We mould small plastic parts and assemble small electronics, and we want a finished product of our own to fill those lines. It is a mini ducted quadcopter drone with a camera, for hobby flyers aged 14 and up, flown indoors and outdoors in calm air.

1. Volume is 200,000 a year. This is a cheap product, so cost comes before refinement.
2. It must be no more than 155 mm wide, 135 mm long and 55 mm high, with the camera at any angle.
3. It must weigh no more than 75 g ready to fly.
4. It runs on 3.7 V nominal and draws about 16 W in hover. It must hover for seven minutes on a charge. On a half-used battery it must still lift 1.3 times its own weight.
5. With hands off, it holds its place and height indoors. It should also notice an obstacle ahead.
6. It sends live 720p video. From the handset, the camera turns from straight down to straight up within 4 seconds and stays where it is left. Pushing it by hand must not break it.
7. It works with our 2.4 GHz handset, and with a phone over Wi-Fi.
8. The owner changes the battery without tools and cannot fit it the wrong way. The battery charges on its own from a 5 V USB-C lead within 45 minutes.
9. Bumping a wall must not stop a propeller, and a fall from a table must not end the product's life.
10. The owner can replace a propeller at home. Twelve spares go in the box.
11. Our toolroom builds moulds that open in one straight line, with no side-moving cores.
12. Assembly is by hand with simple fixtures. Keep to one kind of screw.

**Design reasoning**

## What seven minutes and 1.3 times the weight demand

Seven minutes at 16 W is 1.9 Wh, or about 510 mAh at 3.7 V. I take a 580 mAh pouch cell, 8 x 25 x 40 mm and 15 g.

Lift sets the mass. The rotors should give about 23.5 g each on a half-used cell, 94 g in all. At the permitted 75 g that is only 1.25 times the weight, so 75 g is too heavy for this drive. I design to 65 g, which means 16 g per rotor in hover.

## Fitting a body between four ducts

| Choice | Taken | Alternative | Why it loses |
|---|---|---|---|
| Rotor spacing | 82 mm across, 56.5 mm fore and aft | 82 mm square | 82 + 57.5 = 139.5 mm long, over the limit |
| | | 56.5 mm square | Leaves 9 mm between duct bores; a 25 mm cell would hang in the rotors' outflow |
| Rotor drive | Brushed coreless motor, direct | Brushless | Three-phase driver per rotor instead of one transistor |
| Shell material | PP, 0.7 to 0.85 mm | ABS | About a sixth heavier at equal walls (1.05 against 0.90 g/cm³) |
| Battery place | Under the body, from the rear | In the spine, over the board | Under 7 mm between board level and roof at the pack's rear end, for a 10.4 mm pack |
| Tilt drive | Gearmotor behind the camera | Gearmotor on the pivot | The cheek is under 4 mm wide there; the motor is 18.5 mm long |

The ducts are 47.5 mm inside, so 34.5 mm remains between the left and right pairs. The 32 mm wide spine fits there. Front and rear rings merge.

## Rotors

Each motor is 7 x 16 mm, 17,000 rpm/V and 0.6 ohm. I estimate hover at 29,300 rpm and 1.35 A: 1.72 V for speed plus 0.81 V for resistance makes 2.53 V. Full throttle on a half-used cell is about 35,300 rpm and 1.9 A. Lift grows with speed squared: (35,300 / 29,300)² = 1.45.

The propeller is 41 mm across, about 3.2 mm clear of the duct wall. The duct is therefore a guard, and I count on no extra lift from it.

The motor stands in a 10 mm tube whose three ribs grip its can by 0.2 mm. Three spokes carry the tube. The wide one, 3.8 mm, covers both motor leads. A cap hooks under lugs on the tube and keeps the motor in.

The propeller grips the last 2.5 mm of the 1 mm shaft, with 0.03 to 0.09 mm of interference. The shaft bottoms in the hub while the hub is still 1 mm above the cap, so it cannot be pushed on too far.

## Tilting the camera in a narrow nose

The camera sits in a drum on two moulded pivots. A 6 mm gearmotor lies crosswise behind it and drives a 23-tooth pinion against a 30-tooth sector, module 0.5.

- **Speed:** 40 rpm x 23/30 is 184 degrees/s. Pulsed to a third, that is about 61 degrees/s, or 3 s for the half turn.
- **Torque:** the drive is rated 5 mN m at the camera. A foam washer that takes up gear backlash drags with about 2 mN m. With the power off, the 700:1 gearbox holds the angle through the clutch.
- **Knocks:** the pinion is driven through an O-ring that should slip at 15 mN m, which is 15 x 30/23 = 20 mN m at the camera. The tooth force is then 20 / 7.5 = 2.7 N.
- **Travel:** the lens bezel meets the back of its bay at 92 degrees each way.

## A battery that goes in one way

The pack slides in from the rear. Two side arms hook into the bay, and finger and thumb release them. An off-centre rib underneath refuses the pack upside down or back first. Wedges centre it before the contacts meet.

The cell has 1 mm to swell, taken up by foam pads. The charger, cut-off and USB-C socket are in the pack. At 1.2 A, 580 mAh takes 29 minutes plus the slow end of the charge, about 35 in all. That is twice the cell's capacity per hour, so the cell must be bought for it.

On a half-used cell, full throttle draws 4 x 1.9 A plus 0.6 A for the electronics, 8.2 A. On a full cell I estimate 9.3 A, close to the contacts' rating of 10 A. Four motors at their 2.5 A limit would take 4 x 2.5 + 0.6 = 10.6 A, which is over it, so the controller must also limit the total.

## Sensing, boards and leads

Satellite positioning is no help indoors. A downward camera watches the floor and a barometer holds height. An infrared pair looks forward from the belly.

The flight board stands on bosses over the frame's floor, with the motor drivers and radio. The video board lies in the belly with Wi-Fi, both cameras' sockets and the tilt drive. Each rotor motor's current is measured and held to 2.5 A, because a jammed motor would draw 3.7 / 0.6 = 6.2 A.

Motor leads run under the wide spokes to plugs. The front camera's lead leaves through the slotted left pivot. Leads to the belly have a loop of slack, so the belly can be lowered to reach its plugs.

## Pieces for straight-opening moulds

| Pieces | Material | Process |
|---|---|---|
| Upper shell, lower frame, belly, nose cover, nose chin | PP | Injection moulded |
| Battery tray and lid, motor caps, button, propellers | PP | Injection moulded |
| Icon plate | Translucent PP | Injection moulded |
| Camera barrel and bezel | ABS, for gluing | Injection moulded |
| Sector gear, clutch hub | Acetal | Injection moulded |
| Pinion | PA6, to run against acetal | Injection moulded |
| Cell pads, sensor pads, drag washer | Foam | Die cut |
| Three circuit boards | FR4 | Etched and reflowed |
| Motors, gearmotor, cameras, cell, connectors, O-ring, screws | – | Bought |

At 200,000 a year moulding pays for every plastic piece. Outer walls have about 1 degree of draft. Where the mould halves slide against each other to form a deep window, the faces lean 3 degrees, so no side core is needed. The rings split at a seam for the same reason: the shell forms the bell mouths and the frame forms the undersides, spokes and tubes.

## Assembly and service

1. Push the motors into the frame, screw down the flight board and plug in the leads.
2. Snap the icon plate into the shell, lay the shell on its back and drop in the button. Press the frame onto eight pins and screw it.
3. Build the nose with camera and drive, slide it in and screw it.
4. Fit the belly with the video board.
5. Turn the craft over, snap on the caps and press on the propellers with each motor supported from below.
6. Close the pack and slide it in.

All 18 screws are 1.4 x 5 mm. The belly comes off with four. A motor change means opening the craft, because its plug is inside.

## Check against the brief

- **Volume and cost:** moulded pieces and brushed motors suit both; not costed.
- **Size:** met, against 155 mm wide, 135 mm long and 55 mm high. It is 139.5 mm wide. With the bezel's corner at its furthest reach it is 119 mm long and 49 mm high.
- **Mass:** specified at 68 g, under the 75 g limit but 3 g over my aim; to be weighed.
- **Hover time and power:** to be tested. 0.58 Ah / 4.5 A gives 7.7 minutes to empty at 65 g, and about 7.3 at 68 g, a thin margin. Seven minutes then takes about 560 mAh; if the cell's data don't show that at this current, the craft must get lighter or the cell larger. At about 3.5 V under load, 4.5 A is 16 W; the 4.8 A needed at 68 g is about 17 W.
- **Lift:** by estimate 1.45 times the weight at 65 g and 94 / 68 = 1.38 times at 68 g, against 1.3; to be tested. The mass must stay under 94 / 1.3 = 72 g. This leaves little for gusts, and any added gram costs lift.
- **Holding place, obstacle sensing:** to be tested. The infrared pair sees only ahead.
- **Camera:** a 720p module is fitted. Travel is met at 92 degrees each way; live video, 3 s, holding the angle and the clutch's slip torque are to be tested.
- **Handset and phone:** each radio has its antenna; pairing and range are to be tested.
- **Battery:** one-way fit is met: with its rib the pack is 11.6 mm high, the bay has 10.7 mm, and the rib's notch is 4.5 mm off centre. The change needs no tools, but the latch arms' strain over repeated changes must be worked out. The 35-minute charge is to be tested.
- **Bumps and falls:** the rings surround the propellers with 3.2 mm of clearance; both are to be tested.
- **Propellers:** twelve spares, six of each hand. The press fit alone drives and holds them, so the bore's tolerance of 0.03 mm each way is critical; grip and removal by hand are to be tested.
- **Moulds:** drawn to open straight, but not yet shown for every piece; undercuts and draft must be checked before tools are cut.
- **Assembly and screws:** one kind of screw is met, all 18 being alike. Handwork needs only a nest for the shell and a support under the motors; a trial build must confirm it.

design.py (build123d, millimetres) builds the pieces and their assembly, and ends with product, the parts list, where each made piece names the folder of its shop programs. Its other words: bodies: what moves as one, the first standing still; joins: how the copies of a body hold; joints: a tree, each at 0 in the pose drawn; after: joints that move first; holds_by: the pair that keeps a setting, or hand, or load; stops: copies that meet at the end of a range; couples: gears, screws, belts and cables; cables: drawn only; order: each copy with the way it comes from, and how far; show: about six seconds of the product at work; comes_out: pulls right out; beside: lies by the product; limbs: a latch, tab or flap that bends as part of its piece; yearly: how many are made in a year; spec: the ratings, loads, sizes and flows of such a product; drives: what moves each axis; balances: it walks, flies, swims or balances; tolerances: datums, sizes and fits that matter, by piece. Part 1 of 3:

FILE: design.py
"""Mini ducted camera quadcopter. The nose points to +y; the origin is on the floor under the middle of the rotors."""

import math
from functools import cache

from build123d import *


# Walls and draft
WALL, FRAME_WALL, BELLY_WALL, NOSE_WALL = 0.8, 0.7, 0.85, 0.8  # PP: ABS needs thicker walls, and would be too heavy to fly well
LINING = 1  # of the camera's bay, which carries the pivots
BARREL_WALL, BEZEL_WALL = 1.3, 0.95  # ABS
LEDGE_GAIN, FRONT_GAIN = 1.3, 1.1  # the battery bay's ledge and mouth, and the belly's front, are thicker by these factors
PACK_WALL = 0.7  # PP battery case
DRAFT = 1.0
SHUT_OFF = 3  # lean of a window's edges, where a mould's halves shut on each other

# Rotors and ducts
ROTOR_X, ROTOR_Y = 82 / 2, 56.5 / 2
DUCT_R, RING_R = 47.5 / 2, 57.5 / 2
NOTCH_R = 3  # blend between the two rings of a side
ROOT_R, ROOT_X = 6, 16.3  # blend from a ring to the body
FRAME_Z, THROAT_Z, SEAM_Z, DECK_Z = 24, 27.5, 31.2, 33
FLOOR_Z = FRAME_Z + FRAME_WALL
BELL_W, LIP_W, LIP_DROP = 3.8, 2.5, 0.8
COVE_X, COVE_W, COVE_H, COVE_L, COVE_END_H = 14.7, 2, 6, 20, 0.6
RING_TAPER, RING_EDGE_R = 20, 1.6
GATE_W, GATE_H, GATE_Y = 3, 0.5, ROTOR_Y + RING_R - 0.05  # a flat for a gate under the seam, at each ring's front or rear end
PEG_R, PEG_D, PEG_Z = 25.7, 3.3, 20.2
PEG_ANGLES = {1: -27, -1: 53}  # front and rear ring: from straight outboard, away from the middle
SOCKET_ANGLES, SOCKET_Z, SOCKET_L = {1: 65, -1: -20}, 23.2, 2.8  # a second seat for a pin in each ring, and the length that grips
PIN_D, PIN_GRIP, PIN_Z, PIN_LEAD = 1.4, 0.04, 23.3, 0.7  # the pins that hold the rings' halves together

# Spokes and motor tubes
SPOKE_ANGLES = (0, 120, 240)  # from straight outboard; the last is the wide one
SPOKE_W, WIDE_SPOKE_W, SPOKE_H, SPOKE_END_Z = 1.5, 3.8, 2, 25.8
TAB_W, TAB_RAMP = 2, 1.2  # tab of the upper shell to each side of a spoke
EJECTOR_R, EJECTOR_D, EJECTOR_Z = 6.8, 2.4, 20.65  # level spot on the wide spoke
TUBE_D, TUBE_MOUTH_D, TUBE_LOW_Z, TUBE_TOP_Z = 10, 8.4, 6, 20
TUBE_SLOT_W, TUBE_SLOT_R, TUBE_SLOT_FLARE, TUBE_FLOOR_HOLE = 2.4, 3.95, 15, 5.2
TUBE_SLOT_Z = TUBE_TOP_Z - SPOKE_H - 0.2
LUG_W, LUG_OUT, LUG_Z, LUG_H = 2.6, 0.55, 18.7, 1.2
MOTOR_D, MOTOR_L, MOTOR_Z, MOTOR_GRIP = 7, 16, 8.2, 0.2
BUSH_D, BUSH_H = 2.2, 0.6  # the top bush, which the motor cap centres
SHAFT_D, SHAFT_L, SHAFT_GRIP, SHAFT_GRIP_L, SHAFT_PLAY = 1, 7.5, 0.06, 2.5, 0.06  # the hub grips the shaft's end only
BORE_TOLERANCE = 0.03  # each way, on the hub's gripping bore: nothing else drives and holds a propeller
CAP_Z = MOTOR_Z + MOTOR_L
CAP_PLAY, CAP_BAR_H, CAP_BAR_R = 0.25, 1.15, TUBE_D / 2 + 0.15  # under the lugs
CAP_LOW_Z = LUG_Z - CAP_PLAY - CAP_BAR_H - CAP_Z
CAP_TOP_R, CAP_WALL, CAP_LEG_T, CAP_GAPS = 4.5, 0.8, 1.15, (3.4, 3.4, 5)  # the gaps clear the spokes

# Propeller; a blade row is radius, leading and trailing edge, and their heights
HUB_D, HUB_H, HUB_SKIRT, HUB_Z, HUB_VENT_D = 7.4, 6.5, 3, 26, 0.6
BORE_L = CAP_Z + SHAFT_L - HUB_Z  # the shaft bottoms in the hub, 1 over the motor cap
BLADE = [(2, 1.2, -2.1, 2.85, 0.85), (5, 1.65, -3.6, 3.2, 0.55), (8, 2.0, -4.8, 3.45, 0.45), (11, 2.1, -5.3, 3.5, 0.6),
         (14, 2.05, -4.8, 3.45, 1.1), (17, 1.85, -3.5, 3.3, 1.65), (19.6, 1.55, -2.2, 3.15, 2.1), (20.5, 1.3, -1.6, 3.05, 2.25)]
BLADE_T, BLADE_EDGE, BLADE_CAMBER = 0.85, 0.8, 0.07  # thick enough to fill up to nose and tail
BLADE_NOSE, BLADE_TAIL, BLADE_LAND = 0.33, 0.8, 0.3

# Spine and nose; a row is y, crown height, crease (x, z) and foot of the flank (x, z)
SPINE = [(18, 46.9, 11.7, 45.6, 15.8, 33.0), (7, 46.1, 11.55, 44.8, 16.0, 33.0), (-4, 45.0, 11.3, 43.8, 16.0, 33.0),
         (-15, 43.5, 10.9, 42.4, 15.7, 32.8), (-26, 41.4, 10.4, 40.4, 15.3, 32.3), (-35, 39.2, 9.8, 38.4, 15.3, 32.3),
         (-42, 37.1, 9.3, 36.4, 15.7, 32.2), (-47, 35.1, 8.95, 34.5, 16.1, 31.2), (-50.5, 32.8, 8.75, 32.3, 16.1, 29.0),
         (-55, 28.2, 8.55, 27.8, 16.0, 24.4)]
NOSE_SEAM_Z = 33.6
NOSE = [(13, 46.6, 11.6, 45.3, 15.6), (23, 47.0, 11.85, 45.65, 15.45), (32, 46.9, 12.0, 45.55, 15.1), (41, 46.4, 12.0, 45.1, 14.5),
        (48, 45.7, 11.85, 44.5, 14.0), (54, 44.7, 11.6, 43.6, 13.5), (59, 43.2, 11.3, 42.2, 13.0)]
JOINT_Y, JOINT_GAP, NOSE_PLAY = 14.6, 0.2, 0.3
TAIL = [(15.1, -44.1), (15.1, -47.8), (8.6, -53.4)]  # its lower edge, level with the throats
TAIL_HIGH = [(15.4, -43.8), (15.4, -46.4), (8.1, -52.6)]
TAIL_LOW = [(14.8, -41), (14.8, -44.8), (8, -50.4)]
TAIL_BULGE, TAIL_LUG_W, TAIL_LUG_OUT = 0.5, 8.5, 0.3
BAY_X, BAY_Y, CHEEK_Y, CHEEK_R = 10, 40.5, 58.2, 5
SHELF = [(10.9, 37), (10.9, 40), (14.6, 46.8)]  # edge of the frame's floor under the camera
TONGUE_W, SLIT_W, SLIT_L = 8, 1, 3.6
CATCH_Z, CATCH_L, HOOK_T, BARB_H, BARB_L = 44.7, 2, 1, 0.75, 1.5
SILL_X, SILL_Z, SILL_OUT = (5.4, 7.6), 45.25, 0.8  # two sills keep the nose cover flush with the spine

# Icon window and power button
WINDOW_Y, WINDOW_Z, WINDOW_TILT = -4.4, 45.4, 7
WINDOW_W, WINDOW_L, WINDOW_R = 13.8, 19.2, 2.2
PLATE_W, PLATE_L, PLATE_R, PLATE_T = 10.8, 16, 0.8, 0.8
LEG_W, LEG_T, LEG_L, LEG_BARB, LEG_TIP = 4, 0.75, 4.8, 0.5, 1.8  # the plate's two snap legs, measured at the barb
CELL_PITCH, CELL_W, BAFFLE_Z = 4.7, 3.7, 36  # light wells under the four icons
BUTTON_Y, BUTTON_D, BUTTON_RIB, BUTTON_GAP_ANGLE, BUTTON_DOT = -28.7, 5.1, 0.75, 48, 1.3
BUTTON_PAD_Z, BUTTON_TOP_Z, BUTTON_TILT, BUTTON_PLAY, BUTTON_TRAVEL = 38.7, 41.3, 13, 0.1, 0.25
BUTTON_FLOAT = 0.35  # under the shell's pad, so that the key never holds the switch down
FLANGE_Z = BUTTON_PAD_Z - BUTTON_FLOAT

# Camera and its drive
PIVOT_Y, TILT_STOP = 49.3, 92  # the bezel meets the back of the bay just past straight up and straight down
BARREL_W, BARREL_R, BARREL_FRONT, BAND_W = 15.4, 8.3, 7.2, 12
BEZEL_W, BEZEL_H, BEZEL_R, BEZEL_L, BEZEL_BULGE, BEZEL_EDGE_R = 17.5, 17.2, 5, 2.6, 1.2, 0.5
JOURNAL_DS, JOURNAL_PLAY = {-1: 5.6, 1: 3.4}, 0.2  # left and right
SHOULDER_D, GEAR_SEAT_D, GEAR_SEAT_FLATS = 6.6, 4.4, 3.6
LEAD_SLOT_W, LEAD_BORE, LEAD_BORE_X = 1.4, 3.6, -8.4  # the camera's lead begins its bend inside the left journal
DRAG_D, DRAG_BORE, DRAG_T = 14, 6, 4  # foam washer between the barrel and the left cheek
LENS_BLOCK, LENS_BLOCK_L, LENS_D, LENS_L = 8, 3.5, 6, 2.4
SPIGOT_L = 1.2
MODULE, SECTOR_TEETH, PINION_TEETH, SECTOR_CUT, BACKLASH = 0.5, 30, 23, 19, 0.08
GEAR_X, GEAR_W, GEAR_WEB, GEAR_RIM = 7.85, 2, 1, 1.3
GEAR_CENTRES = MODULE * (SECTOR_TEETH + PINION_TEETH) / 2
MESH_ANGLE = 13  # the gearmotor lies this far under the pivot's level
TILT_Y = PIVOT_Y - GEAR_CENTRES * math.cos(math.radians(MESH_ANGLE))
PIVOT_Z = NOSE_SEAM_Z + GEAR_CENTRES * math.sin(math.radians(MESH_ANGLE))
TILT_D, TILT_L, TILT_BOX_L, TILT_FLATS, TILT_X = 6, 18.5, 8.5, 5.4, 7.5
TILT_SHAFT_D, TILT_SHAFT_FLAT = 2, 0.5
CLUTCH_D, CLUTCH_CORD, CLUTCH_BORE, CLUTCH_DEPTH = 4, 1, 5.6, 1.25  # seat of an O-ring 4 x 1, squeezed by 20 %
CLUTCH_L, CLUTCH_FLANGE_D, CLUTCH_FLANGE_T = GEAR_W + 0.05, 6.4, 0.9
CLUTCH_END_X = GEAR_X + CLUTCH_L + CLUTCH_FLANGE_T
CRADLE_X, CRADLE_GRIP, CHIN_FLOOR_Y = (-7, 0.5, 5.5), 0.04, 24.8

# Thread-forming screws 1.4 x 5
SCREW_D, SCREW_L, SCREW_HEAD_D, SCREW_HEAD_H = 1.4, 5, 2.7, 1.16
PILOT_D, CLEAR_D, BOSS_D, WELL_D = 1.1, 1.6, 3, 3.2
LEAD_IN = 0.3
WEB_SCREWS, WEB_SEAT_Z = [(-46.5, 0), (46.5, 0)], 25.5
ROOT_SCREWS, EAR_T = [(sx * 17.6, sy * 41) for sx in (-1, 1) for sy in (-1, 1)], 1
COVER_SCREWS, COVER_SEAT_Z = [(-4.4, 27.8), (4.4, 27.8)], 32.6
CHIN_SCREWS = [(-10.6, 27.6), (10.6, 27.6)]

# Boards
BOARD_T, BOARD_HOLE_D = 0.8, 1.6
FLIGHT_W, FLIGHT_Y, FLIGHT_Z = 26, (-33, 19.6), 28.5
FLIGHT_SCREWS, FLIGHT_PINS = [(10.5, -29.5), (-10.9, 12.4), (10.9, 12.4)], [(-10.5, -29.5), (10.5, -13)]
FLIGHT_TOP = FLIGHT_Z + BOARD_T
MOTOR_SOCKET_Y = 6
LINK_X, LINK_Y, BAROMETER_AT, ANTENNA_AT = 5.5, 16.1, (-7.5, -21), (11.3, -18)
BOARD_CORNER_R, SWITCH_H, FOAM_W, FOAM_R, FOAM_T = 1.5, 1.9, 5, 1, 3
FLOOR_WINDOWS = [(20.2, 20.4, 24.5), (15, 20.4, 33.5), (16.6, -27, 0), (25, -9.5, 9.5)]  # width, from y, to y
WING_VENT_X, WING_VENT_L, WING_VENT_W = 22.5, 11, 4.5  # they cool the motors' transistors
VIDEO_W, VIDEO_Y, VIDEO_Z = 20, (-5, 31), 7.4
VIDEO_SCREWS, VIDEO_RESTS = [(0, 27.2), (7.7, -2.6)], [(-7.7, -2.6), (-8.3, 23), (8.3, 23)]
VIDEO_TOP = VIDEO_Z + BOARD_T
SOCKET_ROW_Y, CAMERA_SOCKET_X, TILT_SOCKET_AT, RIBBON_SOCKET_Y = 22, -4.5, (-5.3, 26.7), -0.5
VIDEO_ANTENNA_AT, ANTENNA_RISES = (-8, 4), (8, 3.2)
EMITTER_AT, EMITTER, RECEIVER_AT, RECEIVER = (-5.2, 29.2), (3, 1, 2), (5.3, 28.6), (6.8, 2.2, 3)  # infrared pair under the board; width, depth behind the lens, height
DOWN_CAMERA_Y, DOWN_CAMERA_W, DOWN_CAMERA_H, DOWN_LENS_D = 0, 6, 3.4, 3.6  # a module 6 x 6 x 4 over its lens

# Connectors: width, height and depth of the socket, and how far its plug stands out
PICOBLADE = (4.25, 3.4, 4.2, 1.2)  # Molex PicoBlade, 1.25 pitch, 2 poles
JST_SH = (6, 2.9, 4.25, 2)  # JST SH, 1.0 pitch, 4 poles
RIBBON_SOCKET, BAROMETER, SWITCH = (7.2, 5.6, 2), (2, 2.5, 0.95), (4.2, 2.8, 1.4)
MOTOR_LEAD_D, TILT_LEAD_D, SENSOR_LEAD_D = 0.7, 0.5, 0.3  # the motors' leads are AWG 26 with a thin wall, which the plugs need for 2.5 A
CAMERA_LEAD_D, LINK_D, RIBBON_T, ANTENNA_L = 1, 1, 0.2, 31  # four cores of 0.4 in each of the first two
CHEEK_WAY_X, RIBBON_LOOP_Y = -11.95, -12
LOOP_Y = 35  # the leads into the belly loop this far forward, so that it can be lowered to reach their plugs

# Battery and belly
PACK_W, PACK_Y, PACK_Z, PACK_SPLIT_Z, PACK_PLAY = 27, (-42.5, 15.2), (13.4, 23.8), 19, 0.2
PACK_FLOOR_Z = PACK_Z[0] + PACK_WALL
POUCH_W, POUCH_L, POUCH_T = 25, 40, 8
POUCH_Y, POUCH_TOP = PACK_Y[0] + PACK_WALL + 0.15, PACK_FLOOR_Z + POUCH_T
PAD_W, PAD_L, PAD_T, PAD_ROOM, PAD_YS = 20, 6, 1.5, 1, (-38, -10)  # the cell has 1 of room to swell, which three foam pads take up
BULKHEAD_Y, BULKHEAD_T, BULKHEAD_Z = POUCH_Y + POUCH_L + PAD_ROOM + 0.1, 0.8, 20.8
THERMISTOR, THERMISTOR_AT, THERMISTOR_PITCH, THERMISTOR_HOLE_Y = (3.2, 4, 0.5), (-2, -4), 1.6, 1.7
PROTECT_W, PROTECT_Y, PROTECT_Z = 24.6, (0.4, 14.3), 16.6
PROTECT_TOP = PROTECT_Z + BOARD_T
PROTECT_SCREWS, TAB_X, TAB_Y = [(-10.3, 2.5), (10.3, 2.5)], 6, 2.4
PACK_LUG_AT, PACK_LUG_T, PACK_PILOT_L = (0, PACK_Y[0] - 1.6), 1.4, 0.5  # the third screw lies behind the cell
CONTACT_X, CONTACT_PITCH, CONTACT_W, CONTACT_H, CONTACT_L = -5.5, 2.5, 8.6, 4.6, 5
BLADE_CONTACT, CONTACT_LEAD_IN = (0.4, 3.5, 2.6), 0.4  # thickness, length, height
HEADER_Y, HEADER_L = PACK_Y[1] + 0.4, 3.4  # the belly's ribs stop the pack short of the header
COLLAR_Z, COLLAR_PLAY = 26.2, 0.05  # the frame holds the header half way between its blades and its solder pins
USB_X, USB_W, USB_H, USB_L = 6, 8.94, 3.26, 6.8  # USB Type-C receptacle, mouth 8.34 x 2.56
CHARGER_AT, PACK_VENT_W, PACK_VENT_L, PACK_VENT_YS = (-3.2, 7), 1, 8, (4.8, 7, 9.2)  # air passes over the charger, and its lamp shows
ARM_X, ARM_ROOT_Y, ARM_TOP_Z, ARM_T = 16.6, -25.5, 21, (2.1, 1.35)  # the pack's two latch arms; thickness at the root and at the pack's end
ARM_BARB_Y, ARM_BARB, ARM_RAMP_L, ARM_HOOK, ARM_PLAY, ARM_SWING = -37.1, 0.9, 3, 10, 0.25, 6
GRIP_Y, GRIP_X, GRIP_RIDGE, GRIP_RIDGES = (-41.2, -46.4), (17.6, 18.4), 0.3, 3  # the pads that finger and thumb pinch
KEY_X, KEY_W, KEY_H, KEY_PLAY, KEY_MOUTH_W = 4.5, 1.1, 1.2, 0.4, 6.4  # this rib refuses the pack upside down or back first
MOUTH_Y, MOUTH_FLARE_Y, RAMP_L, RAMP_H, RAMP_W = -39.2, (-22.5, -17.5), 2.6, 1.5, 28
CENTRING_Y, CENTRING_PLAY = (9, 11.5), 0.05  # two wedges centre the pack before its contacts meet
BELLY_FRONT_Y, BELLY_CORNER_R, PACK_STOP_X, PACK_STOP_T = 39.3, 4, 10.8, 1.4
BELLY_PINS, BELLY_PIN_H, BELLY_PIN_PLAY = [(-15.7, 38.2), (15.7, 38.2)], 1.5, 0.1
KEEL_W, KEEL_Y, KEEL_LOW_Y, KEEL_Z, KEEL_R = 25, (-36.3, 34.5), (-34.6, 32), 1.2, 3
FEET = [(sx * 6.6, y) for sx in (-1, 1) for y in (-30.5, 24)]  # the rear pair stands behind the power button
VENT_W, VENT_L, VENT_YS = 1.4, 12, (-25, -22, -19, -16, -13, -10, -7, 7, 10, 13, 16, 19)
BAY_VENT_YS, BAY_VENT_L, BAY_VENT_Z = (-10.5, 2), 10, 21.6  # the rotors' wash cools the pack through them
LIGHT_YS = (VENT_YS[-3], VENT_YS[-1])  # the flight lights shine through these two vents
EYE_WS, EYE_Y = (3.6, 5.6), 29.6  # windows of the infrared pair

# Spare propellers on the floor: x, y, heading and hand (1 anticlockwise from above)
SPARES = [(-59.3, -80, 89, -1), (-50.7, -78.5, 80, -1), (-40.4, -79.8, 93, 1), (-30.8, -80, 88, 1), (-17.4, -77.3, 77, -1), (-7.5, -76.3, 75, -1),
          (1.7, -78.7, 88, 1), (12.8, -78.3, 79, 1), (26.2, -77.8, 75, -1), (37.9, -80, 80, -1), (47.8, -81.2, 91, 1), (56.2, -81.6, 86, 1)]

CORNERS = [(-1, 1), (1, 1), (1, -1), (-1, -1)]  # front left, front right, rear right, rear left
NOTCH_AT = Vector(ROTOR_X + math.sqrt((RING_R + NOTCH_R) ** 2 - ROTOR_Y**2), 0)
ROOT_AT = Vector(ROOT_X, ROTOR_Y + math.sqrt((RING_R + ROOT_R) ** 2 - (ROTOR_X - ROOT_X) ** 2))
ROTOR_AT = Vector(ROTOR_X, ROTOR_Y)
SLOPE, SHUT_SLOPE = math.tan(math.radians(DRAFT)), math.tan(math.radians(SHUT_OFF))


def box(x0, x1, y0, y1, z0, z1):
    return Solid.make_box(x1 - x0, y1 - y0, z1 - z0, Plane((x0, y0, z0)))


def post(at, root_z, tip_z, d, draft=DRAFT):
    """A drafted boss, pin or core pin, d across at its tip."""
    h = abs(tip_z - root_z)
    plane = Plane((*at, root_z), z_dir=(0, 0, tip_z - root_z))
    return Solid.make_cone(d / 2 + h * math.tan(math.radians(draft)), d / 2, h, plane) if draft else Solid.make_cylinder(d / 2, h, plane)


def rib(x0, x1, y0, y1, root_z, tip_z, draft=DRAFT):
    """A drafted rib or blade of steel, with these sizes at its tip."""
    grow = abs(tip_z - root_z) * math.tan(math.radians(draft))
    ends = [Wire.make_polygon([(x0 - g, y0 - g, z), (x1 + g, y0 - g, z), (x1 + g, y1 + g, z), (x0 - g, y1 + g, z)]) for g, z in ((grow, root_z), (0, tip_z))]
    return Solid.make_loft(ends, ruled=True)


def rod(y, z, x0, x1, d):
    """A cylinder along x."""
    return Solid.make_cylinder(d / 2, x1 - x0, Plane((x0, y, z), z_dir=(1, 0, 0)))


def at_rotor(sx, sy):
    """Place of a duct's inner parts, which are drawn with the outboard spoke along +x and the wide spoke at 240 degrees."""
    return Pos(sx * ROTOR_X, sy * ROTOR_Y) * Rot(0, 0, 90 - 90 * sx)


def in_ducts(shape):
    """A shape drawn about the front right rotor's axis, placed and mirrored in all four ducts."""
    other = shape.mirror(Plane.XZ)
    return [at_rotor(sx, sy) * (shape if sx == sy else other) for sx, sy in CORNERS]


def on_rings(angles):
    """A place in each ring's channel."""
    return [(sx * (ROTOR_X + PEG_R * math.cos(math.radians(angles[sy]))), sy * (ROTOR_Y + PEG_R * math.sin(math.radians(angles[sy])))) for sx, sy in CORNERS]


PEGS, SOCKETS = on_rings(PEG_ANGLES), on_rings(SOCKET_ANGLES)


def taper(at, z0, z1, d0, d1):
    """A cone along z: the point of a pin, or the lead-in of a hole."""
    return Solid.make_cone(d0 / 2, d1 / 2, abs(z1 - z0), Plane((*at, z0), z_dir=(0, 0, z1 - z0)))


def plan(inset, z):
    """The outline of the four rings with their blends."""
    def touch(centre):
        return ROTOR_AT + (centre - ROTOR_AT).normalized() * (RING_R - inset)

    def blend(centre, radius, a, b):
        return a, centre + ((a + b) / 2 - centre).normalized() * (radius + inset), b

    waist, root = NOTCH_AT - Vector(NOTCH_R + inset, 0), ROOT_AT - Vector(0, ROOT_R + inset)
    quarter = [blend(NOTCH_AT, NOTCH_R, waist, touch(NOTCH_AT)), (touch(NOTCH_AT), touch(ROTOR_AT + Vector(1, 1)), touch(ROOT_AT)), blend(ROOT_AT, ROOT_R, touch(ROOT_AT), root)]
    edges = [Edge.make_three_point_arc(*((sx * p.X, sy * p.Y, z) for p in arc)) for sx, sy in CORNERS for arc in quarter]
    return Wire(edges + [Edge.make_line((-root.X, sy * root.Y, z), (root.X, sy * root.Y, z)) for sy in (-1, 1)])


def tail_plan(corners, inset, z):
    """The outline of the chamfered tail."""
    (x0, y0), (x1, y1), (x2, y2) = corners
    mitre = inset * math.tan(math.radians(22.5))
    right = [(x0 - inset, y0 + 2 * inset, z), (x1 - inset, y1 + mitre, z), (x2 - mitre, y2 + inset, z)]
    path = [(-x, y, z) for x, y, z in right[::-1]] + right
    return Wire([*(Edge.make_line(a, b) for a, b in zip(path, path[1:])), Edge.make_three_point_arc(path[-1], (0, y2 + inset - TAIL_BULGE, z), path[0])])


def deck_height(p, wall):
    """The deck between the ducts: it drops toward the outer lip and sweeps up into the spine's flank."""
    out = p - ROTOR_AT
    free = math.atan2(out.Y, out.X)
    if math.atan2(-ROTOR_Y, NOTCH_AT.X - ROTOR_X) < free < math.atan2(ROOT_AT.Y - ROTOR_Y, ROOT_X - ROTOR_X):
        to_lip = RING_R - out.length
    else:
        to_lip = min((p - NOTCH_AT).length - NOTCH_R, (p - ROOT_AT).length - ROOT_R)
    cove = (COVE_END_H + COVE_H * math.exp(-((p.Y / COVE_L) ** 2))) / (1 + math.exp((p.X - COVE_X + 0.4 * wall) / COVE_W))
    return DECK_Z - wall + cove - LIP_DROP * min(max(1 - to_lip / LIP_W, 0), 1.25) ** 2


def bell_section(angle, wall):
    """A radial section of a duct: a quarter ellipse from the throat to the deck, then the deck."""
    way = Vector(math.cos(math.radians(angle)), math.sin(math.radians(angle)))
    reach = RING_R + 2 + 10 * math.exp(-(((angle - 222) / 24) ** 2)) + 4 * math.exp(-(((angle - 145) / 22) ** 2))
    throat, width = DUCT_R + wall, BELL_W - wall
    steps = [(throat + width * (1 - math.cos(t)) + 0.05 * math.sin(t), math.sin(t)) for t in (k * math.pi / 12 for k in range(7))]
    steps += [(steps[6][0] + (reach - steps[6][0]) * k / 6, 1) for k in range(1, 7)]
    points = [(p := ROTOR_AT + way * r) + Vector(0, 0, THROAT_Z + (deck_height(p, wall) - THROAT_Z) * rise) for r, rise in steps]
    under = [ROTOR_AT + way * r + Vector(0, 0, THROAT_Z - 2) for r in (reach, throat)]
    back = [points[-1], *under, points[0]]
    return Wire([Edge.make_spline(points, parameters=list(range(len(points)))), *(Edge.make_line(a, b) for a, b in zip(back, back[1:]))])


@cache
def wings(wall):
    """Both sides' pairs of bell mouths; with a wall, the room under them."""
    sections = [bell_section(angle, wall) for angle in range(0, 360, 6)]
    quarter = Solid.make_loft([*sections, sections[0]]) & box(11 - wall, 80, 0, 70, 0, 50)
    side = quarter.fuse(quarter.mirror(Plane.XZ))
    return side, side.mirror(Plane.YZ)


def roof_section(row, wall, climb, low_z):
    """A section across the body: crowned roof, two flanks, and skirts down to low_z. climb is the roof's slope along y."""
    y, crown, crease_x, crease_z, foot_x, foot_z = row
    drop = wall * math.hypot(1, climb)
    lean = (foot_x - crease_x) / (crease_z - foot_z)
    shift = wall * math.hypot(1, lean * math.hypot(1, climb))
    crease = (crease_x + drop * lean - shift, y, crease_z - drop)
    right = [crease, (foot_x - wall, y, foot_z - (shift - wall) / lean), (foot_x - wall + 0.2, y, low_z)]
    path = right + [(-x, y, z) for x, y, z in right[::-1]]
    return Wire([*(Edge.make_line(a, b) for a, b in zip(path, path[1:])), Edge.make_three_point_arc(path[-1], (0, y, crown - drop), crease)])


def faired(rows):
    """A table of sections with a further row between each two, on the fair curve through their neighbours."""
    beyond = lambda a, b, c: tuple(3 * (u - v) + w for u, v, w in zip(a, b, c))
    run = [beyond(*rows[:3]), *rows, beyond(*rows[:-4:-1])]
    between = [tuple((9 * (b + c) - a - d) / 16 for a, b, c, d in zip(*run[k:k + 4])) for k in range(len(rows) - 1)]
    return [row for pair in zip(rows, between) for row in pair] + [rows[-1]]


def roof(rows, wall):
    rows = faired(rows)
    near = [(rows[max(k - 1, 0)], rows[min(k + 1, len(rows) - 1)]) for k in range(len(rows))]
    return Solid.make_loft([roof_section(row, wall, (b[1] - a[1]) / (b[0] - a[0]), FRAME_Z - 2 - wall) for row, (a, b) in zip(rows, near)])


def nose_half_width(y):
    a, b = next((a, b) for a, b in zip(NOSE, NOSE[1:]) if y <= b[0])
    return a[4] + (b[4] - a[4]) * (y - a[0]) / (b[0] - a[0])


@cache
def nose_pocket():
    """The room that the nose takes between the front rings."""
    def outline(z):
        grow = (z - NOSE_SEAM_Z) * SLOPE
        rear = JOINT_Y - grow
        side = [(nose_half_width(y) + NOSE_PLAY + grow, y if y > JOINT_Y else rear, z) for y in (JOINT_Y, 23, 32, 41, 48)]
        other = [(-x, y, z) for x, y, z in side]
        return Wire([Edge.make_spline(side), Edge.make_spline(other), Edge.make_line(side[0], other[0]), Edge.make_line(side[-1], other[-1])])

    return Solid.make_loft([outline(FLOOR_Z), outline(50)], ruled=True)


def tail_notch():
    """The notch in the frame's rear wall that the tail of the upper shell hangs in."""
    x, y = TAIL[0]
    return rib(-x - 0.15, x + 0.15, -70, y + 0.2, SEAM_Z + 1, THROAT_Z, SHUT_OFF)


@cache
def shell_body(wall):
    """Spine and wings as one solid, above the seam; with a wall, the room in them."""
    outline = Solid.make_loft([plan(wall, SEAM_Z), plan(wall + 0.4, 50)], ruled=True)
    tail = Solid.make_loft([tail_plan(TAIL, wall, THROAT_Z), tail_plan(TAIL_HIGH, wall, 38)], ruled=True)
    if wall:
        below = [box(-80, 80, -70, 70, THROAT_Z - 1, SEAM_Z) - tail_notch()]
    else:
        below = [post((sx * ROTOR_X, sy * ROTOR_Y), THROAT_Z, SEAM_Z, 2 * DUCT_R + 6, 0) for sx, sy in CORNERS]
    with BuildPart() as body:
        add([roof(SPINE, wall), *wings(wall)])
        add(outline.fuse(tail, *below), mode=Mode.INTERSECT)
    return body.part


def spoke_notch(angle, play):
    """The notch in the duct's wall over a spoke, which a tab of the upper shell fills."""
    half = (WIDE_SPOKE_W if angle == SPOKE_ANGLES[-1] else SPOKE_W) / 2 + TAB_W - play
    low, high = SPOKE_END_Z + play, THROAT_Z + (0 if play else 0.1)
    with BuildPart() as notch:
        with BuildSketch(Plane.YZ.offset(DUCT_R - 1.5)):
            Polygon((-half, low), (half, low), (half + TAB_RAMP, high), (-half - TAB_RAMP, high), align=None)
        extrude(amount=2.9)
    return notch.part.rotate(Axis.Z, angle)


def power_sign(play):
    """The power sign: an open ring round a dot with a stem."""
    r = (BUTTON_D - BUTTON_RIB) / 2
    with BuildSketch() as sign:
        with BuildLine() as ring:
            CenterArc((0, 0), r, 90 + BUTTON_GAP_ANGLE, 360 - 2 * BUTTON_GAP_ANGLE)
        SlotArc(ring.edge(), BUTTON_RIB + 2 * play)
        Circle(BUTTON_DOT / 2 + play)
        with Locations((0, (r + 0.4) / 2)):
            SlotCenterToCenter(r + 0.4, BUTTON_RIB + 2 * play, rotation=90)
    return sign.sketch


WINDOW_PLANE = Plane(Pos(0, WINDOW_Y, WINDOW_Z) * Rot(WINDOW_TILT, 0, 0))
LIGHT_WELLS = [(sx * CELL_PITCH / 2, WINDOW_Y + sy * CELL_PITCH / 2) for sx, sy in CORNERS]


def window_frame():
    with BuildPart() as frame:
        with BuildSketch(WINDOW_PLANE.offset(-1.4)):
            RectangleRounded(WINDOW_W + 0.4, WINDOW_L + 0.4, WINDOW_R + 0.2)
        extrude(amount=1.4, taper=8)
        fillet(frame.faces().sort_by(Axis.Z)[-1].edges(), 0.4)
    return frame.part


def plate_seat():
    with BuildPart() as seat:
        with BuildSketch(WINDOW_PLANE.offset(-PLATE_T)):
            RectangleRounded(PLATE_W + 0.2, PLATE_L + 0.2, PLATE_R + 0.1)
        extrude(amount=PLATE_T + 0.5, taper=-8)
    return seat.part


def make_upper_shell():
    with BuildPart() as pin:
        add([post((0, 0), DECK_Z, THROAT_Z, PIN_D + PIN_GRIP, 0.6), post((0, 0), THROAT_Z, PIN_Z + PIN_LEAD, PIN_D + PIN_GRIP, 0)])
        add(taper((0, 0), PIN_Z + PIN_LEAD, PIN_Z, PIN_D + PIN_GRIP, PIN_D / 2))
    with BuildPart() as catches:  # a rib for each leg of the icon plate to catch under
        add([rib(*sorted(side * (PLATE_W / 2 + x) for x in (0.2, 0.2 + WALL)), WINDOW_Y - LEG_W / 2, WINDOW_Y + LEG_W / 2 + 1.3, WINDOW_Z, WINDOW_Z - LEG_L - 2, 0.6) for side in (-1, 1)])
        split(bisect_by=WINDOW_PLANE.offset(-PLATE_T - LEG_L + 0.2), keep=Keep.TOP)
    with BuildPart() as inside:
        add([post(at, DECK_Z, FLOOR_Z, BOSS_D) for at in ROOT_SCREWS])
        add([post(at, DECK_Z, WEB_SEAT_Z + FRAME_WALL, BOSS_D) for at in WEB_SCREWS])
        with Locations(*PEGS, *SOCKETS):
            add(pin.part)
        # The floor of the icon plate's seat
        with BuildSketch(WINDOW_PLANE.offset(-PLATE_T - WALL)):
            RectangleRounded(PLATE_W + 2 * WALL, PLATE_L + 2 * WALL, PLATE_R + WALL)
        extrude(amount=PLATE_T + WALL, taper=-8)
        add(catches.part)
        # A cross keeps the four lights apart
        half = (CELL_PITCH + CELL_W) / 2 - 0.4
        add([rib(-x, x, WINDOW_Y - y, WINDOW_Y + y, 47, BAFFLE_Z, 0.6) for x, y in ((half, WALL / 2), (WALL / 2, half))])
        add(post((0, BUTTON_Y), 43, BUTTON_PAD_Z, BUTTON_D + 2))
        add(rib(-SILL_X[1] - 0.2, SILL_X[1] + 0.2, JOINT_Y - 0.2 - CATCH_L, JOINT_Y + 1, 47, CATCH_Z))
        # The side walls of the tail run up to the roof
        add([box(*sorted((side * (TAIL[0][0] - WALL + 0.05), side * (TAIL[0][0] + 0.15))), TAIL[1][1], TAIL[0][1] + 0.2, SEAM_Z, 36) for side in (-1, 1)])
    with BuildPart() as tabs:
        add(post((0, 0), FRAME_Z, THROAT_Z, 2 * (DUCT_R + WALL) - 0.1, 0))
        add(post((0, 0), FRAME_Z, THROAT_Z, 2 * DUCT_R + 0.1, 0), mode=Mode.SUBTRACT)
        add([spoke_notch(angle, 0.1) for angle in SPOKE_ANGLES], mode=Mode.INTERSECT)
    with BuildPart() as shell:
        add(shell_body(0))
        add(window_frame())
        add(shell_body(WALL).cut(inside.part), mode=Mode.SUBTRACT)
        add(inside.part & box(-80, 80, -70, 70, 0, SEAM_Z))
        add(in_ducts(tabs.part))
        add(nose_pocket(), mode=Mode.SUBTRACT)
        add([box(*sorted(side * x for x in SILL_X), JOINT_Y - CATCH_L, JOINT_Y + SILL_OUT, SILL_Z - WALL, SILL_Z) for side in (-1, 1)])
        # Seat of the icon plate, with the slots for its legs and the light wells
        add(plate_seat(), mode=Mode.SUBTRACT)
        add([rib(*sorted((side * (PLATE_W / 2 - LEG_T - LEG_BARB - 0.1), side * (PLATE_W / 2 + 0.12))), WINDOW_Y - LEG_W / 2 - 0.8, WINDOW_Y + LEG_W / 2 + 0.8, 42, 45.5, 0.6)
             for side in (-1, 1)], mode=Mode.SUBTRACT)
        add([rib(x - CELL_W / 2 + 0.1, x + CELL_W / 2 - 0.1, y - CELL_W / 2 + 0.1, y + CELL_W / 2 - 0.1, 42, 47, 0.6) for x, y in LIGHT_WELLS], mode=Mode.SUBTRACT)
        # Slots of the power button
        with BuildSketch(Plane((0, BUTTON_Y, BUTTON_PAD_Z))):
            add(power_sign(BUTTON_PLAY))
        extrude(amount=4, mode=Mode.SUBTRACT)
        for places, mouth_z in ((ROOT_SCREWS, FLOOR_Z), (WEB_SCREWS, WEB_SEAT_Z + FRAME_WALL)):
            add([s for at in places for s in pilot(at, mouth_z, SEAM_Z + 0.7 - mouth_z)], mode=Mode.SUBTRACT)
    return shell.part


@cache
def frame_body(wall):
    """The underside of the rings and the tail as one solid; with a wall, the room in it."""
    lean, low = math.tan(math.radians(RING_TAPER)), FRAME_Z + wall
    with BuildPart() as body:
        add(Solid.make_loft([plan(wall + lean * (SEAM_Z - low), low), plan(wall, SEAM_Z)], ruled=True))
        fillet(body.faces().sort_by(Axis.Z)[0].edges(), RING_EDGE_R - wall)
        top = [(TAIL[0][0], TAIL_LOW[0][1]), *TAIL[1:]]
        add(Solid.make_loft([tail_plan(TAIL_LOW, 0.5 * wall, low), tail_plan(top, 1.25 * wall, THROAT_Z)], ruled=True))
    return body.part


def spoke_side(over, under):
    """The band in which a spoke rises from the tube to the ring, from `over` above its top to `under` below it."""
    rise = (SPOKE_END_Z - TUBE_TOP_Z) / (DUCT_R - TUBE_D / 2 - 0.5)
    top = [(0, TUBE_TOP_Z), (TUBE_D / 2 + 0.5, TUBE_TOP_Z), (DUCT_R + 5, SPOKE_END_Z + 5 * rise)]
    with BuildSketch(Plane.XZ) as side:
        Polygon(*[(r, z - under) for r, z in top], *[(r, z + over) for r, z in top[::-1]], align=None)
    return side.sketch


def spokes():
    with BuildPart() as bands:
        add(post((0, 0), TUBE_TOP_Z - SPOKE_H, TUBE_TOP_Z, TUBE_D + 0.6, 0))
        band = extrude(spoke_side(0, SPOKE_H), amount=WIDE_SPOKE_W / 2 + 1, both=True, mode=Mode.PRIVATE)
        add([band.rotate(Axis.Z, angle) for angle in SPOKE_ANGLES])
    with BuildPart() as star:
        with BuildSketch(Plane.XY.offset(15)) as outline:
            Circle(TUBE_D / 2 - 0.1)
            for angle, width in zip(SPOKE_ANGLES, (SPOKE_W, SPOKE_W, WIDE_SPOKE_W)):
                Rectangle(DUCT_R + 0.3, width, rotation=angle, align=(Align.MIN, Align.CENTER))
            fillet([v for v in outline.vertices() if math.hypot(v.X, v.Y) < TUBE_D and abs(v.Y) > 0.1], 1)
        extrude(amount=15)
        add(bands.part, mode=Mode.INTERSECT)
    return star.part


def slot_land():
    """All that lies beyond the leaning flat which the bore has at each slot."""
    return rib(TUBE_SLOT_R, TUBE_D, -TUBE_SLOT_W, TUBE_SLOT_W, TUBE_LOW_Z - 1, TUBE_SLOT_Z, SHUT_OFF)


def tube_slots():
    """The slot under each spoke, open at the foot of the tube. Its sides flare, and meet the outside square."""
    side = rib(-TUBE_D, TUBE_D, -TUBE_D, 0, TUBE_LOW_Z - 1, TUBE_SLOT_Z, 0.6)
    side = Pos(TUBE_D / 2 - 0.15, TUBE_SLOT_W / 2) * Rot(0, 0, TUBE_SLOT_FLARE) * side
    slot = side & side.mirror(Plane.XZ) & slot_land()
    return [slot.rotate(Axis.Z, angle) for angle in SPOKE_ANGLES]


def lead_channel():
    """The way of a motor's leads under the wide spoke and the duct's wall."""
    half = WIDE_SPOKE_W / 2 - FRAME_WALL
    with BuildPart() as way:
        add(box(TUBE_D / 2 + 0.2, DUCT_R + 1.5, -half, half, 15, THROAT_Z))
        extrude(spoke_side(-FRAME_WALL, 12), amount=TUBE_D, both=True, mode=Mode.INTERSECT)
    return way.part.rotate(Axis.Z, SPOKE_ANGLES[-1])


def lead_window():
    """Where the leads come up into the wing."""
    return box(DUCT_R + FRAME_WALL + 0.3, DUCT_R + 4.6, -2.4, 2.4, FRAME_Z - 1, THROAT_Z).rotate(Axis.Z, SPOKE_ANGLES[-1])


@cache
def motor_mount():
    """A motor tube on its three spokes, about its own axis."""
    between = [angle + 60 for angle in SPOKE_ANGLES]
    floor = TUBE_LOW_Z + FRAME_WALL
    with BuildPart() as ribs:  # crush ribs without draft: they grip the can over their length and carry it
        with PolarLocations(0, 3, start_angle=between[0]):
            add(rib(2.9, TUBE_MOUTH_D / 2 + 0.2, -0.45, 0.45, floor, TUBE_TOP_Z - 1.5, 0.6))
        add(post((0, 0), TUBE_TOP_Z, MOTOR_Z, MOTOR_D - MOTOR_GRIP, 0), mode=Mode.SUBTRACT)
        add(Solid.make_cone(3, 4.3, 1.3, Plane.XY.offset(TUBE_TOP_Z - 2.6)), mode=Mode.SUBTRACT)
    with BuildPart() as bore:
        add(Solid.make_cone(TUBE_MOUTH_D / 2 - 0.22, TUBE_MOUTH_D / 2, TUBE_TOP_Z - floor, Plane.XY.offset(floor)))
        with PolarLocations(0, 3):
            add(slot_land(), mode=Mode.SUBTRACT)
    with BuildPart() as mount:
        add(spokes())
        spot = tuple(Vector(EJECTOR_R, 0).rotate(Axis.Z, SPOKE_ANGLES[-1]))[:2]
        add(post(spot, TUBE_TOP_Z - 0.2, EJECTOR_Z, EJECTOR_D, 0))
        add(post(spot, EJECTOR_Z, EJECTOR_Z + 1, EJECTOR_D, 0), mode=Mode.SUBTRACT)
        add(Solid.make_cone(TUBE_D / 2 - 0.15, TUBE_D / 2, TUBE_TOP_Z - TUBE_LOW_Z, Plane.XY.offset(TUBE_LOW_Z)))
        # Lugs for the motor cap, with a lead-in on top
        with BuildSketch(Plane.XZ):
            r = TUBE_D / 2
            Polygon((r - 0.3, LUG_Z), (r + LUG_OUT, LUG_Z), (r + LUG_OUT, LUG_Z + 0.4), (r - 0.1, LUG_Z + LUG_H), (r - 0.3, LUG_Z + LUG_H), align=None)
        arc = math.degrees(LUG_W / r)
        lug = revolve(axis=Axis.Z, revolution_arc=arc, mode=Mode.PRIVATE)
        add([lug.rotate(Axis.Z, angle - arc / 2) for angle in between])
        add(bore.part, mode=Mode.SUBTRACT)
        add(ribs.part)
        add([post((0, 0), TUBE_LOW_Z, floor, TUBE_FLOOR_HOLE, 0), *tube_slots()], mode=Mode.SUBTRACT)
        add(box(0, TUBE_D, -0.9, 0.9, TUBE_LOW_Z, floor).rotate(Axis.Z, SPOKE_ANGLES[-1]), mode=Mode.SUBTRACT)
    return mount.part


def duct_bore():
    """The lower part of a duct, narrowest at the spokes."""
    with BuildPart() as bore:
        with BuildSketch(Plane.XZ):
            Polygon((0, FRAME_Z - 1), (DUCT_R + 0.08, FRAME_Z - 1), (DUCT_R, SPOKE_END_Z - 0.4), (DUCT_R + 0.04, THROAT_Z + 0.1), (0, THROAT_Z + 0.1), align=None)
        revolve(axis=Axis.Z)
    return bore.part


def screw_well(at, mouth_z, seat_z):
    """The room for a screw's head, and the hole for its shank."""
    return [post(at, mouth_z, seat_z, WELL_D), post(at, mouth_z, seat_z + 1.2, CLEAR_D, 0)]


def pilot(at, mouth_z, depth):
    """A cored pilot hole with its lead-in."""
    way = math.copysign(1, depth)
    return [post(at, mouth_z, mouth_z + depth, PILOT_D - 0.08, 0.6), Solid.make_cone(0.75, 0.45, 0.3, Plane((*at, mouth_z), z_dir=(0, 0, way)))]


def camera_cutout():
    """The opening in the frame's front that the camera looks down through."""
    right = [*SHELF, (SHELF[-1][0], 50)]
    with BuildPart() as cutout:
        with BuildSketch(Plane.XY.offset(FRAME_Z - 1)):
            Polygon(*right, *[(-x, y) for x, y in right[::-1]], align=None)
        extrude(amount=FRAME_WALL + 1)
    return cutout.part


def round_header(gap, root_z, tip_z, draft):
    """The battery header's outline, `gap` larger all round at tip_z."""
    return rib(CONTACT_X - CONTACT_W / 2 - gap, CONTACT_X + CONTACT_W / 2 + gap, HEADER_Y - gap, HEADER_Y + HEADER_L + gap, root_z, tip_z, draft)

def blade_way(gap):
    """The way of the header's blades through collar and floor."""
    half = CONTACT_PITCH + BLADE_CONTACT[0] / 2 + gap
    return rib(CONTACT_X - half, CONTACT_X + half, HEADER_Y - BLADE_CONTACT[1] - gap, HEADER_Y + 1, COLLAR_Z, FRAME_Z)


def make_lower_frame():
    tip_x, tip_y = SHELF[-1]
    with BuildPart() as peg:
        add(post((0, 0), SEAM_Z - 1.5, PEG_Z, PEG_D))
        fillet(peg.edges().sort_by(Axis.Z)[0], 0.9)
    with BuildPart() as frame:
        add(frame_body(0))
        with Locations(*PEGS):
            add(peg.part)
        add([post(at, SEAM_Z - 1.5, SOCKET_Z, PEG_D) for at in SOCKETS])
        # The front corners, which close the rings against the nose, and the lug under the tail
        add([rib(*sorted((side * (SHELF[0][0] - 0.5), side * (tip_x + 0.8))), 39, tip_y, SEAM_Z, FRAME_Z) for side in (-1, 1)])
        add(box(-TAIL_LUG_W / 2, TAIL_LUG_W / 2, TAIL[-1][1] - TAIL_BULGE - TAIL_LUG_OUT, TAIL[-1][1] + 0.6, THROAT_Z - 0.9, THROAT_Z))
        with Locations(*((sx * ROTOR_X, sy * (GATE_Y - GATE_H / 2), SEAM_Z - GATE_H / 2) for sx, sy in CORNERS)):
            Box(GATE_W, GATE_H, GATE_H)
        add([frame_body(FRAME_WALL), tail_notch()], mode=Mode.SUBTRACT)
        # Ducts, spokes and motor tubes
        add(in_ducts(post((0, 0), FRAME_Z + 0.4, THROAT_Z, 2 * (DUCT_R + FRAME_WALL))))
        add([post(at, FRAME_Z + 0.2, THROAT_Z - 0.1, BOSS_D - 0.2) for at in PEGS + SOCKETS])
        add(in_ducts(duct_bore()), mode=Mode.SUBTRACT)
        add(in_ducts(motor_mount()))
        add(in_ducts(lead_channel().fuse(lead_window(), *(spoke_notch(angle, 0) for angle in SPOKE_ANGLES))), mode=Mode.SUBTRACT)
        # Seats of the flight board and wells of the screws
        add([post(at, FLOOR_Z, FLIGHT_Z, BOSS_D) for at in FLIGHT_SCREWS + FLIGHT_PINS])
        add([s for at in FLIGHT_PINS for s in (post(at, FLIGHT_Z, FLIGHT_TOP + 0.1, PIN_D), taper(at, FLIGHT_TOP + 0.1, FLIGHT_TOP + 0.5, PIN_D, PIN_D - 2 * LEAD_IN))])
        add([post(at, FLOOR_Z, WEB_SEAT_Z + FRAME_WALL, WELL_D + 2 * FRAME_WALL) for at in WEB_SCREWS])
        add([s for at in WEB_SCREWS for s in screw_well(at, FRAME_Z, WEB_SEAT_Z)], mode=Mode.SUBTRACT)
        add([post(at, FRAME_Z, FLOOR_Z + 0.1, CLEAR_D, 0) for at in ROOT_SCREWS + CHIN_SCREWS], mode=Mode.SUBTRACT)
        add([s for at in FLIGHT_SCREWS for s in pilot(at, FLIGHT_Z, FRAME_Z - FLIGHT_Z)], mode=Mode.SUBTRACT)
        # Seats of the upper shell's pins and of the belly's
        add([post(at, THROAT_Z, SOCKET_Z, PIN_D, 0) for at in PEGS + SOCKETS] + [taper(at, SOCKET_Z, PEG_Z + 1, PIN_D, PIN_D - 0.1) for at in PEGS], mode=Mode.SUBTRACT)
        for low_z, flare in ((SOCKET_Z + SOCKET_L, LEAD_IN / 2), (THROAT_Z - 0.1 - LEAD_IN, 2 * LEAD_IN + 0.2)):
            add([taper(at, THROAT_Z, low_z, PIN_D + flare, PIN_D) for at in PEGS + SOCKETS], mode=Mode.SUBTRACT)
        add([post(at, FRAME_Z, FLOOR_Z, PIN_D + BELLY_PIN_PLAY, 0) for at in BELLY_PINS], mode=Mode.SUBTRACT)
        # Collar of the battery header, with a way for its blades
        add(round_header(COLLAR_PLAY + WALL + 0.1, FLOOR_Z, COLLAR_Z, DRAFT))
        add([round_header(COLLAR_PLAY, COLLAR_Z, FRAME_Z, 0.5), round_header(COLLAR_PLAY, COLLAR_Z, COLLAR_Z - 2 * LEAD_IN, 28), blade_way(LEAD_IN)], mode=Mode.SUBTRACT)
        add([nose_pocket() & box(-20, 20, 38, 50, 0, 50), camera_cutout()], mode=Mode.SUBTRACT)
        # Windows in the floor
        with BuildSketch(Plane.XY.offset(FRAME_Z)):
            for width, y0, y1 in FLOOR_WINDOWS:
                with Locations((0, (y0 + y1) / 2)):
                    RectangleRounded(width, y1 - y0, 2)
            with Locations((-WING_VENT_X, 0), (WING_VENT_X, 0)):
                SlotOverall(WING_VENT_L, WING_VENT_W)
        extrude(amount=FRAME_WALL, mode=Mode.SUBTRACT)
    return frame.part


def cap_room():
    """The room in a motor cap: a cone that clears the tube, with a flared mouth."""
    top_r, flare_z = CAP_BAR_R + (CAP_LOW_Z + CAP_BAR_H) * SHUT_SLOPE, CAP_LOW_Z + 0.4
    with BuildPart() as room:
        with BuildSketch(Plane.XZ):
            Polygon((0, 0), (0, CAP_LOW_Z), (CAP_BAR_R + 0.3, CAP_LOW_Z), (top_r - flare_z * SHUT_SLOPE, flare_z), (top_r, 0), align=None)
        revolve(axis=Axis.Z)
    return room.part


def make_motor_cap():
    """Three stirrups hook under the tube's lugs. Drawn with the underside of its top at z = 0."""
    outer, bore = CAP_BAR_R + CAP_LEG_T, BUSH_D / 2 + 0.05
    with BuildPart() as cap:
        with BuildSketch(Plane.XZ) as section:
            Polygon((bore, CAP_LOW_Z), (outer + 0.05, CAP_LOW_Z), (outer - 0.08, CAP_WALL), (bore, CAP_WALL), align=None)
            fillet(section.vertices().group_by(Axis.Y)[-1].sort_by(Axis.X)[-1], CAP_WALL)
        revolve(axis=Axis.Z)
        add([cap_room(), *cap_openings()], mode=Mode.SUBTRACT)
    return cap.part


def cap_openings():
    """A window for each lug, and a gap for each spoke."""
    window = rib(CAP_TOP_R, TUBE_D, -LUG_W / 2 - 0.25, LUG_W / 2 + 0.25, 2, CAP_LOW_Z + CAP_BAR_H)
    gaps = [rib(CAP_TOP_R - 0.3, TUBE_D, -gap / 2, gap / 2, 2, CAP_LOW_Z).rotate(Axis.Z, angle) for angle, gap in zip(SPOKE_ANGLES, CAP_GAPS)]
    return gaps + [window.rotate(Axis.Z, angle + 60) for angle in SPOKE_ANGLES]


def blade_section(row):
    """A cambered plate with a round nose and a tapered tail."""
    r, lead, trail, lead_z, trail_z = row
    a, b, chord = Vector(r, lead, lead_z), Vector(r, trail, trail_z), lead - trail

    def point(back, thickness):
        share = back / chord
        return a + (b - a) * share + Vector(0, 0, 4 * share * (1 - share) * BLADE_CAMBER * chord + thickness / 2)

    rear = chord - BLADE_TAIL
    top, under = ([point(BLADE_NOSE, s * BLADE_EDGE), point((BLADE_NOSE + rear) / 2, s * BLADE_T), point(rear, s * BLADE_EDGE)] for s in (1, -1))
    tail = [top[-1], point(chord, BLADE_LAND), point(chord, -BLADE_LAND), under[-1]]
    return Wire([*(Edge.make_three_point_arc(*arc) for arc in (top, under, (top[0], a, under[0]))), *(Edge.make_line(p, q) for p, q in zip(tail, tail[1:]))])


@cache
def make_propeller_ccw():
    """Turns anticlockwise, seen from above."""
    with BuildPart() as blade:
        add(Solid.make_loft([blade_section(row) for row in BLADE]))
    with BuildPart() as propeller:
        with BuildSketch(Plane.XZ):
            with BuildLine():
                Polyline((0, HUB_H), (0, 0), (HUB_D / 2, 0), (HUB_D / 2, HUB_SKIRT))
                EllipticalCenterArc((0, HUB_SKIRT), HUB_D / 2, HUB_H - HUB_SKIRT, start_angle=0, arc_size=90)
            make_face()
        revolve(axis=Axis.Z)
        with PolarLocations(0, 2):
            add(blade.part)
        # The hub is cored from below round the shaft's boss
        with BuildSketch(Plane.XZ):
            Polygon((1.4, 0), (HUB_D / 2 - 0.8, 0), (HUB_D / 2 - 0.9, HUB_SKIRT + 0.4), (2.3, HUB_H - 1.9), (1.5, HUB_H - 1.5), align=None)
            guide, grip, step = (SHAFT_D + SHAFT_PLAY) / 2, (SHAFT_D - SHAFT_GRIP) / 2, BORE_L - SHAFT_GRIP_L
            Polygon((0, 0), (guide + 0.25, 0), (guide, 0.4), (guide, step - LEAD_IN), (grip, step), (grip, BORE_L), (HUB_VENT_D / 2, BORE_L),
                    (HUB_VENT_D / 2, HUB_H + 1), (0, HUB_H + 1), align=None)
        revolve(axis=Axis.Z, mode=Mode.SUBTRACT)
    return propeller.part


def make_propeller_cw():
    with BuildPart() as propeller:
        add(make_propeller_ccw())
        mirror(about=Plane.XZ, mode=Mode.REPLACE)
    return propeller.part


def make_icon_plate():
    """Drawn with its length along x and its underside at z = 0."""
    with BuildPart() as legs:
        with BuildSketch(Plane.YZ):
            out = PLATE_W / 2
            Polygon((out - LEG_T, 0), (out - LEG_T + 0.08, -LEG_L - LEG_TIP), (out - 0.1, -LEG_L - LEG_TIP), (out + LEG_BARB, -LEG_L - 0.3), (out + LEG_BARB, -LEG_L), (out + 0.05, -LEG_L), (out, 0), align=None)
            mirror(about=Plane.YZ)
        extrude(amount=LEG_W, both=True)
        half = LEG_W / 2 - LEG_TIP * SHUT_SLOPE
        add(rib(-half, half, -PLATE_W, PLATE_W, 0, -LEG_L - LEG_TIP, SHUT_OFF), mode=Mode.INTERSECT)
    with BuildPart() as plate:
        with BuildSketch():
            RectangleRounded(PLATE_L, PLATE_W, PLATE_R)
        extrude(amount=PLATE_T)
        add(legs.part)
    return plate.part


def make_power_button():
    """Drawn with the top of its flange at z = 0."""
    with BuildPart() as button:
        with BuildSketch():
            add(power_sign(0))
        extrude(amount=4)
        split(bisect_by=Plane(Pos(0, 0, BUTTON_TOP_Z - FLANGE_Z) * Rot(BUTTON_TILT, 0, 0)), keep=Keep.BOTTOM)
        add(post((0, 0), 0, -WALL, BUTTON_D + 1.5))
        # The stem is a cross of two tapered ribs
        foot = FLIGHT_TOP + SWITCH_H - FLANGE_Z
        add([rib(-x, x, -y, y, -WALL, foot, 0.6) for x, y in ((3, WALL / 2), (WALL / 2, 3))])
        add(Solid.make_cone(1, BUTTON_D / 2, -WALL - foot, Plane.XY.offset(foot)).fuse(box(-5, 5, -5, 5, -WALL, 5)), mode=Mode.INTERSECT)
    return button.part


def camera_bay(wall):
    """The bay between the cheeks, which opens both ways from the nose's seam; with a wall, the bay and its lining."""
    lining = LINING * wall / NOSE_WALL
    x, y = BAY_X + lining, BAY_Y - lining
    with BuildPart() as bay:
        with BuildSketch(Plane.XY.offset(NOSE_SEAM_Z)) as outline:
            Polygon((-x, y), (x, y), (x, CHEEK_Y + 5), (-x, CHEEK_Y + 5), align=None)
            fillet(outline.vertices().group_by(Axis.Y)[0], 1 + wall / 2)
        for way in (15, -15):
            extrude(outline.sketch, amount=way, taper=-0.6)
    return bay.part


def cheek_ends(wall):
    """All that lies behind the rounded, chamfered ends of the cheeks."""
    front, top, low = CHEEK_Y - wall, 43.4 - wall, FLOOR_Z + wall
    with BuildPart() as side:
        with BuildSketch(Plane.YZ) as outline:
            Polygon((0, low), (front - 1.2, low), (front, NOSE_SEAM_Z), (front - 0.25, top), (front - 20, top + 7), (0, top + 7), align=None)
            fillet([v for v in outline.vertices() if v.X > CHEEK_Y - 5 and abs(v.Y - NOSE_SEAM_Z) > 1], CHEEK_R - wall)
        extrude(amount=20, both=True)
    x = BAY_X + 0.9 - 0.4 * wall
    with BuildPart() as ends:
        with BuildSketch(Plane.XY.offset(NOSE_SEAM_Z)) as outline:
            Polygon((-25, 0), (25, 0), (25, front + x - 25), (0, front + x), (-25, front + x - 25), align=None)
        for way in (18, -12):
            extrude(outline.sketch, amount=way, taper=1.5)
        add(side.part, mode=Mode.INTERSECT)
    return ends.part


def nose_rear():
    """All that lies behind the nose's rear edge."""
    y = JOINT_Y + JOINT_GAP
    with BuildPart() as rear:
        with BuildSketch(Plane.YZ):
            Polygon((0, NOSE_SEAM_Z - 15), (y + 15 * SLOPE, NOSE_SEAM_Z - 15), (y, NOSE_SEAM_Z), (y + 15 * SLOPE, NOSE_SEAM_Z + 15), (0, NOSE_SEAM_Z + 15), align=None)
        extrude(amount=25, both=True)
    return rear.part


@cache
def cover_body(wall):
    """The nose above its seam; with a wall, the room in it."""
    with BuildPart() as body:
        add(roof([(*row, NOSE_SEAM_Z - 0.1) for row in NOSE], wall))
        add(cheek_ends(wall) & box(-25, 25, 0, 70, NOSE_SEAM_Z, 50), mode=Mode.INTERSECT)
        add([camera_bay(wall), nose_rear()], mode=Mode.SUBTRACT)
        if wall > NOSE_WALL / 2:  # the cheeks are solid where they are too narrow to core
            add([rib(*sorted((side * (BAY_X + 0.6), side * 25)), BAY_Y + 1.5, 70, 50, PIVOT_Z + 2.2) for side in (-1, 1)], mode=Mode.SUBTRACT)
    return body.part


@cache
def chin_body(wall):
    """The nose under its seam; with a wall, the room in it."""
    def section(y, half):
        top, low = half - wall, half - wall - 0.45
        return Wire.make_polygon([(top, y, NOSE_SEAM_Z), (-top, y, NOSE_SEAM_Z), (-low, y, FLOOR_Z - 1), (low, y, FLOOR_Z - 1)])

    with BuildPart() as body:
        add(Solid.make_loft([section(row[0], row[4]) for row in NOSE]))
        add(cheek_ends(wall), mode=Mode.INTERSECT)
        add([camera_bay(wall), nose_rear()], mode=Mode.SUBTRACT)
    return body.part


def gearmotor_room(play):
    """The gearmotor's outline: a round motor, and a gearbox with two flats that key it in its cradle."""
    with BuildPart() as room:
        add(rod(0, 0, -TILT_BOX_L - play, play, TILT_D + 2 * play))
        add(box(-TILT_BOX_L - 1, 1, -TILT_FLATS / 2 - play, TILT_FLATS / 2 + play, -5, 5), mode=Mode.INTERSECT)
        add(rod(0, 0, -TILT_L - play, -TILT_BOX_L, TILT_D + 2 * play))
    return room.part


def pivot_tongue(play):
    """The part of each cheek's lining that rises from the chin to the pivot's centre."""
    half, ramp = JOURNAL_DS[-1] / 2 + 1.1 + play, 0.8
    with BuildPart() as tongue:
        with BuildSketch(Plane.YZ):
            Polygon((PIVOT_Y - half - ramp, NOSE_SEAM_Z), (PIVOT_Y + half + ramp, NOSE_SEAM_Z), (PIVOT_Y + half, PIVOT_Z), (PIVOT_Y - half, PIVOT_Z), align=None)
        extrude(amount=BAY_X + LINING + 3 * play, both=True)
        add(box(-BAY_X + play, BAY_X - play, 0, 70, 0, 50), mode=Mode.SUBTRACT)
    return tongue.part


def drive_room():
    """What cover and chin leave free for the pivots, the gearmotor and the pinion."""
    reach = MODULE * (PINION_TEETH + 2) / 2 + 0.4
    pinion = rod(TILT_Y, NOSE_SEAM_Z, GEAR_X - 0.3, BAY_X + LINING + 0.3, 2 * reach) & box(0, 20, 0, BAY_Y + 1.1, 0, 50)
    seats = [rod(PIVOT_Y, PIVOT_Z, *sorted((0, side * (BAY_X + LINING + 0.3))), d + JOURNAL_PLAY) for side, d in JOURNAL_DS.items()]
    return [*seats, Pos(TILT_X, TILT_Y, NOSE_SEAM_Z) * gearmotor_room(-CRADLE_GRIP / 2), pinion]
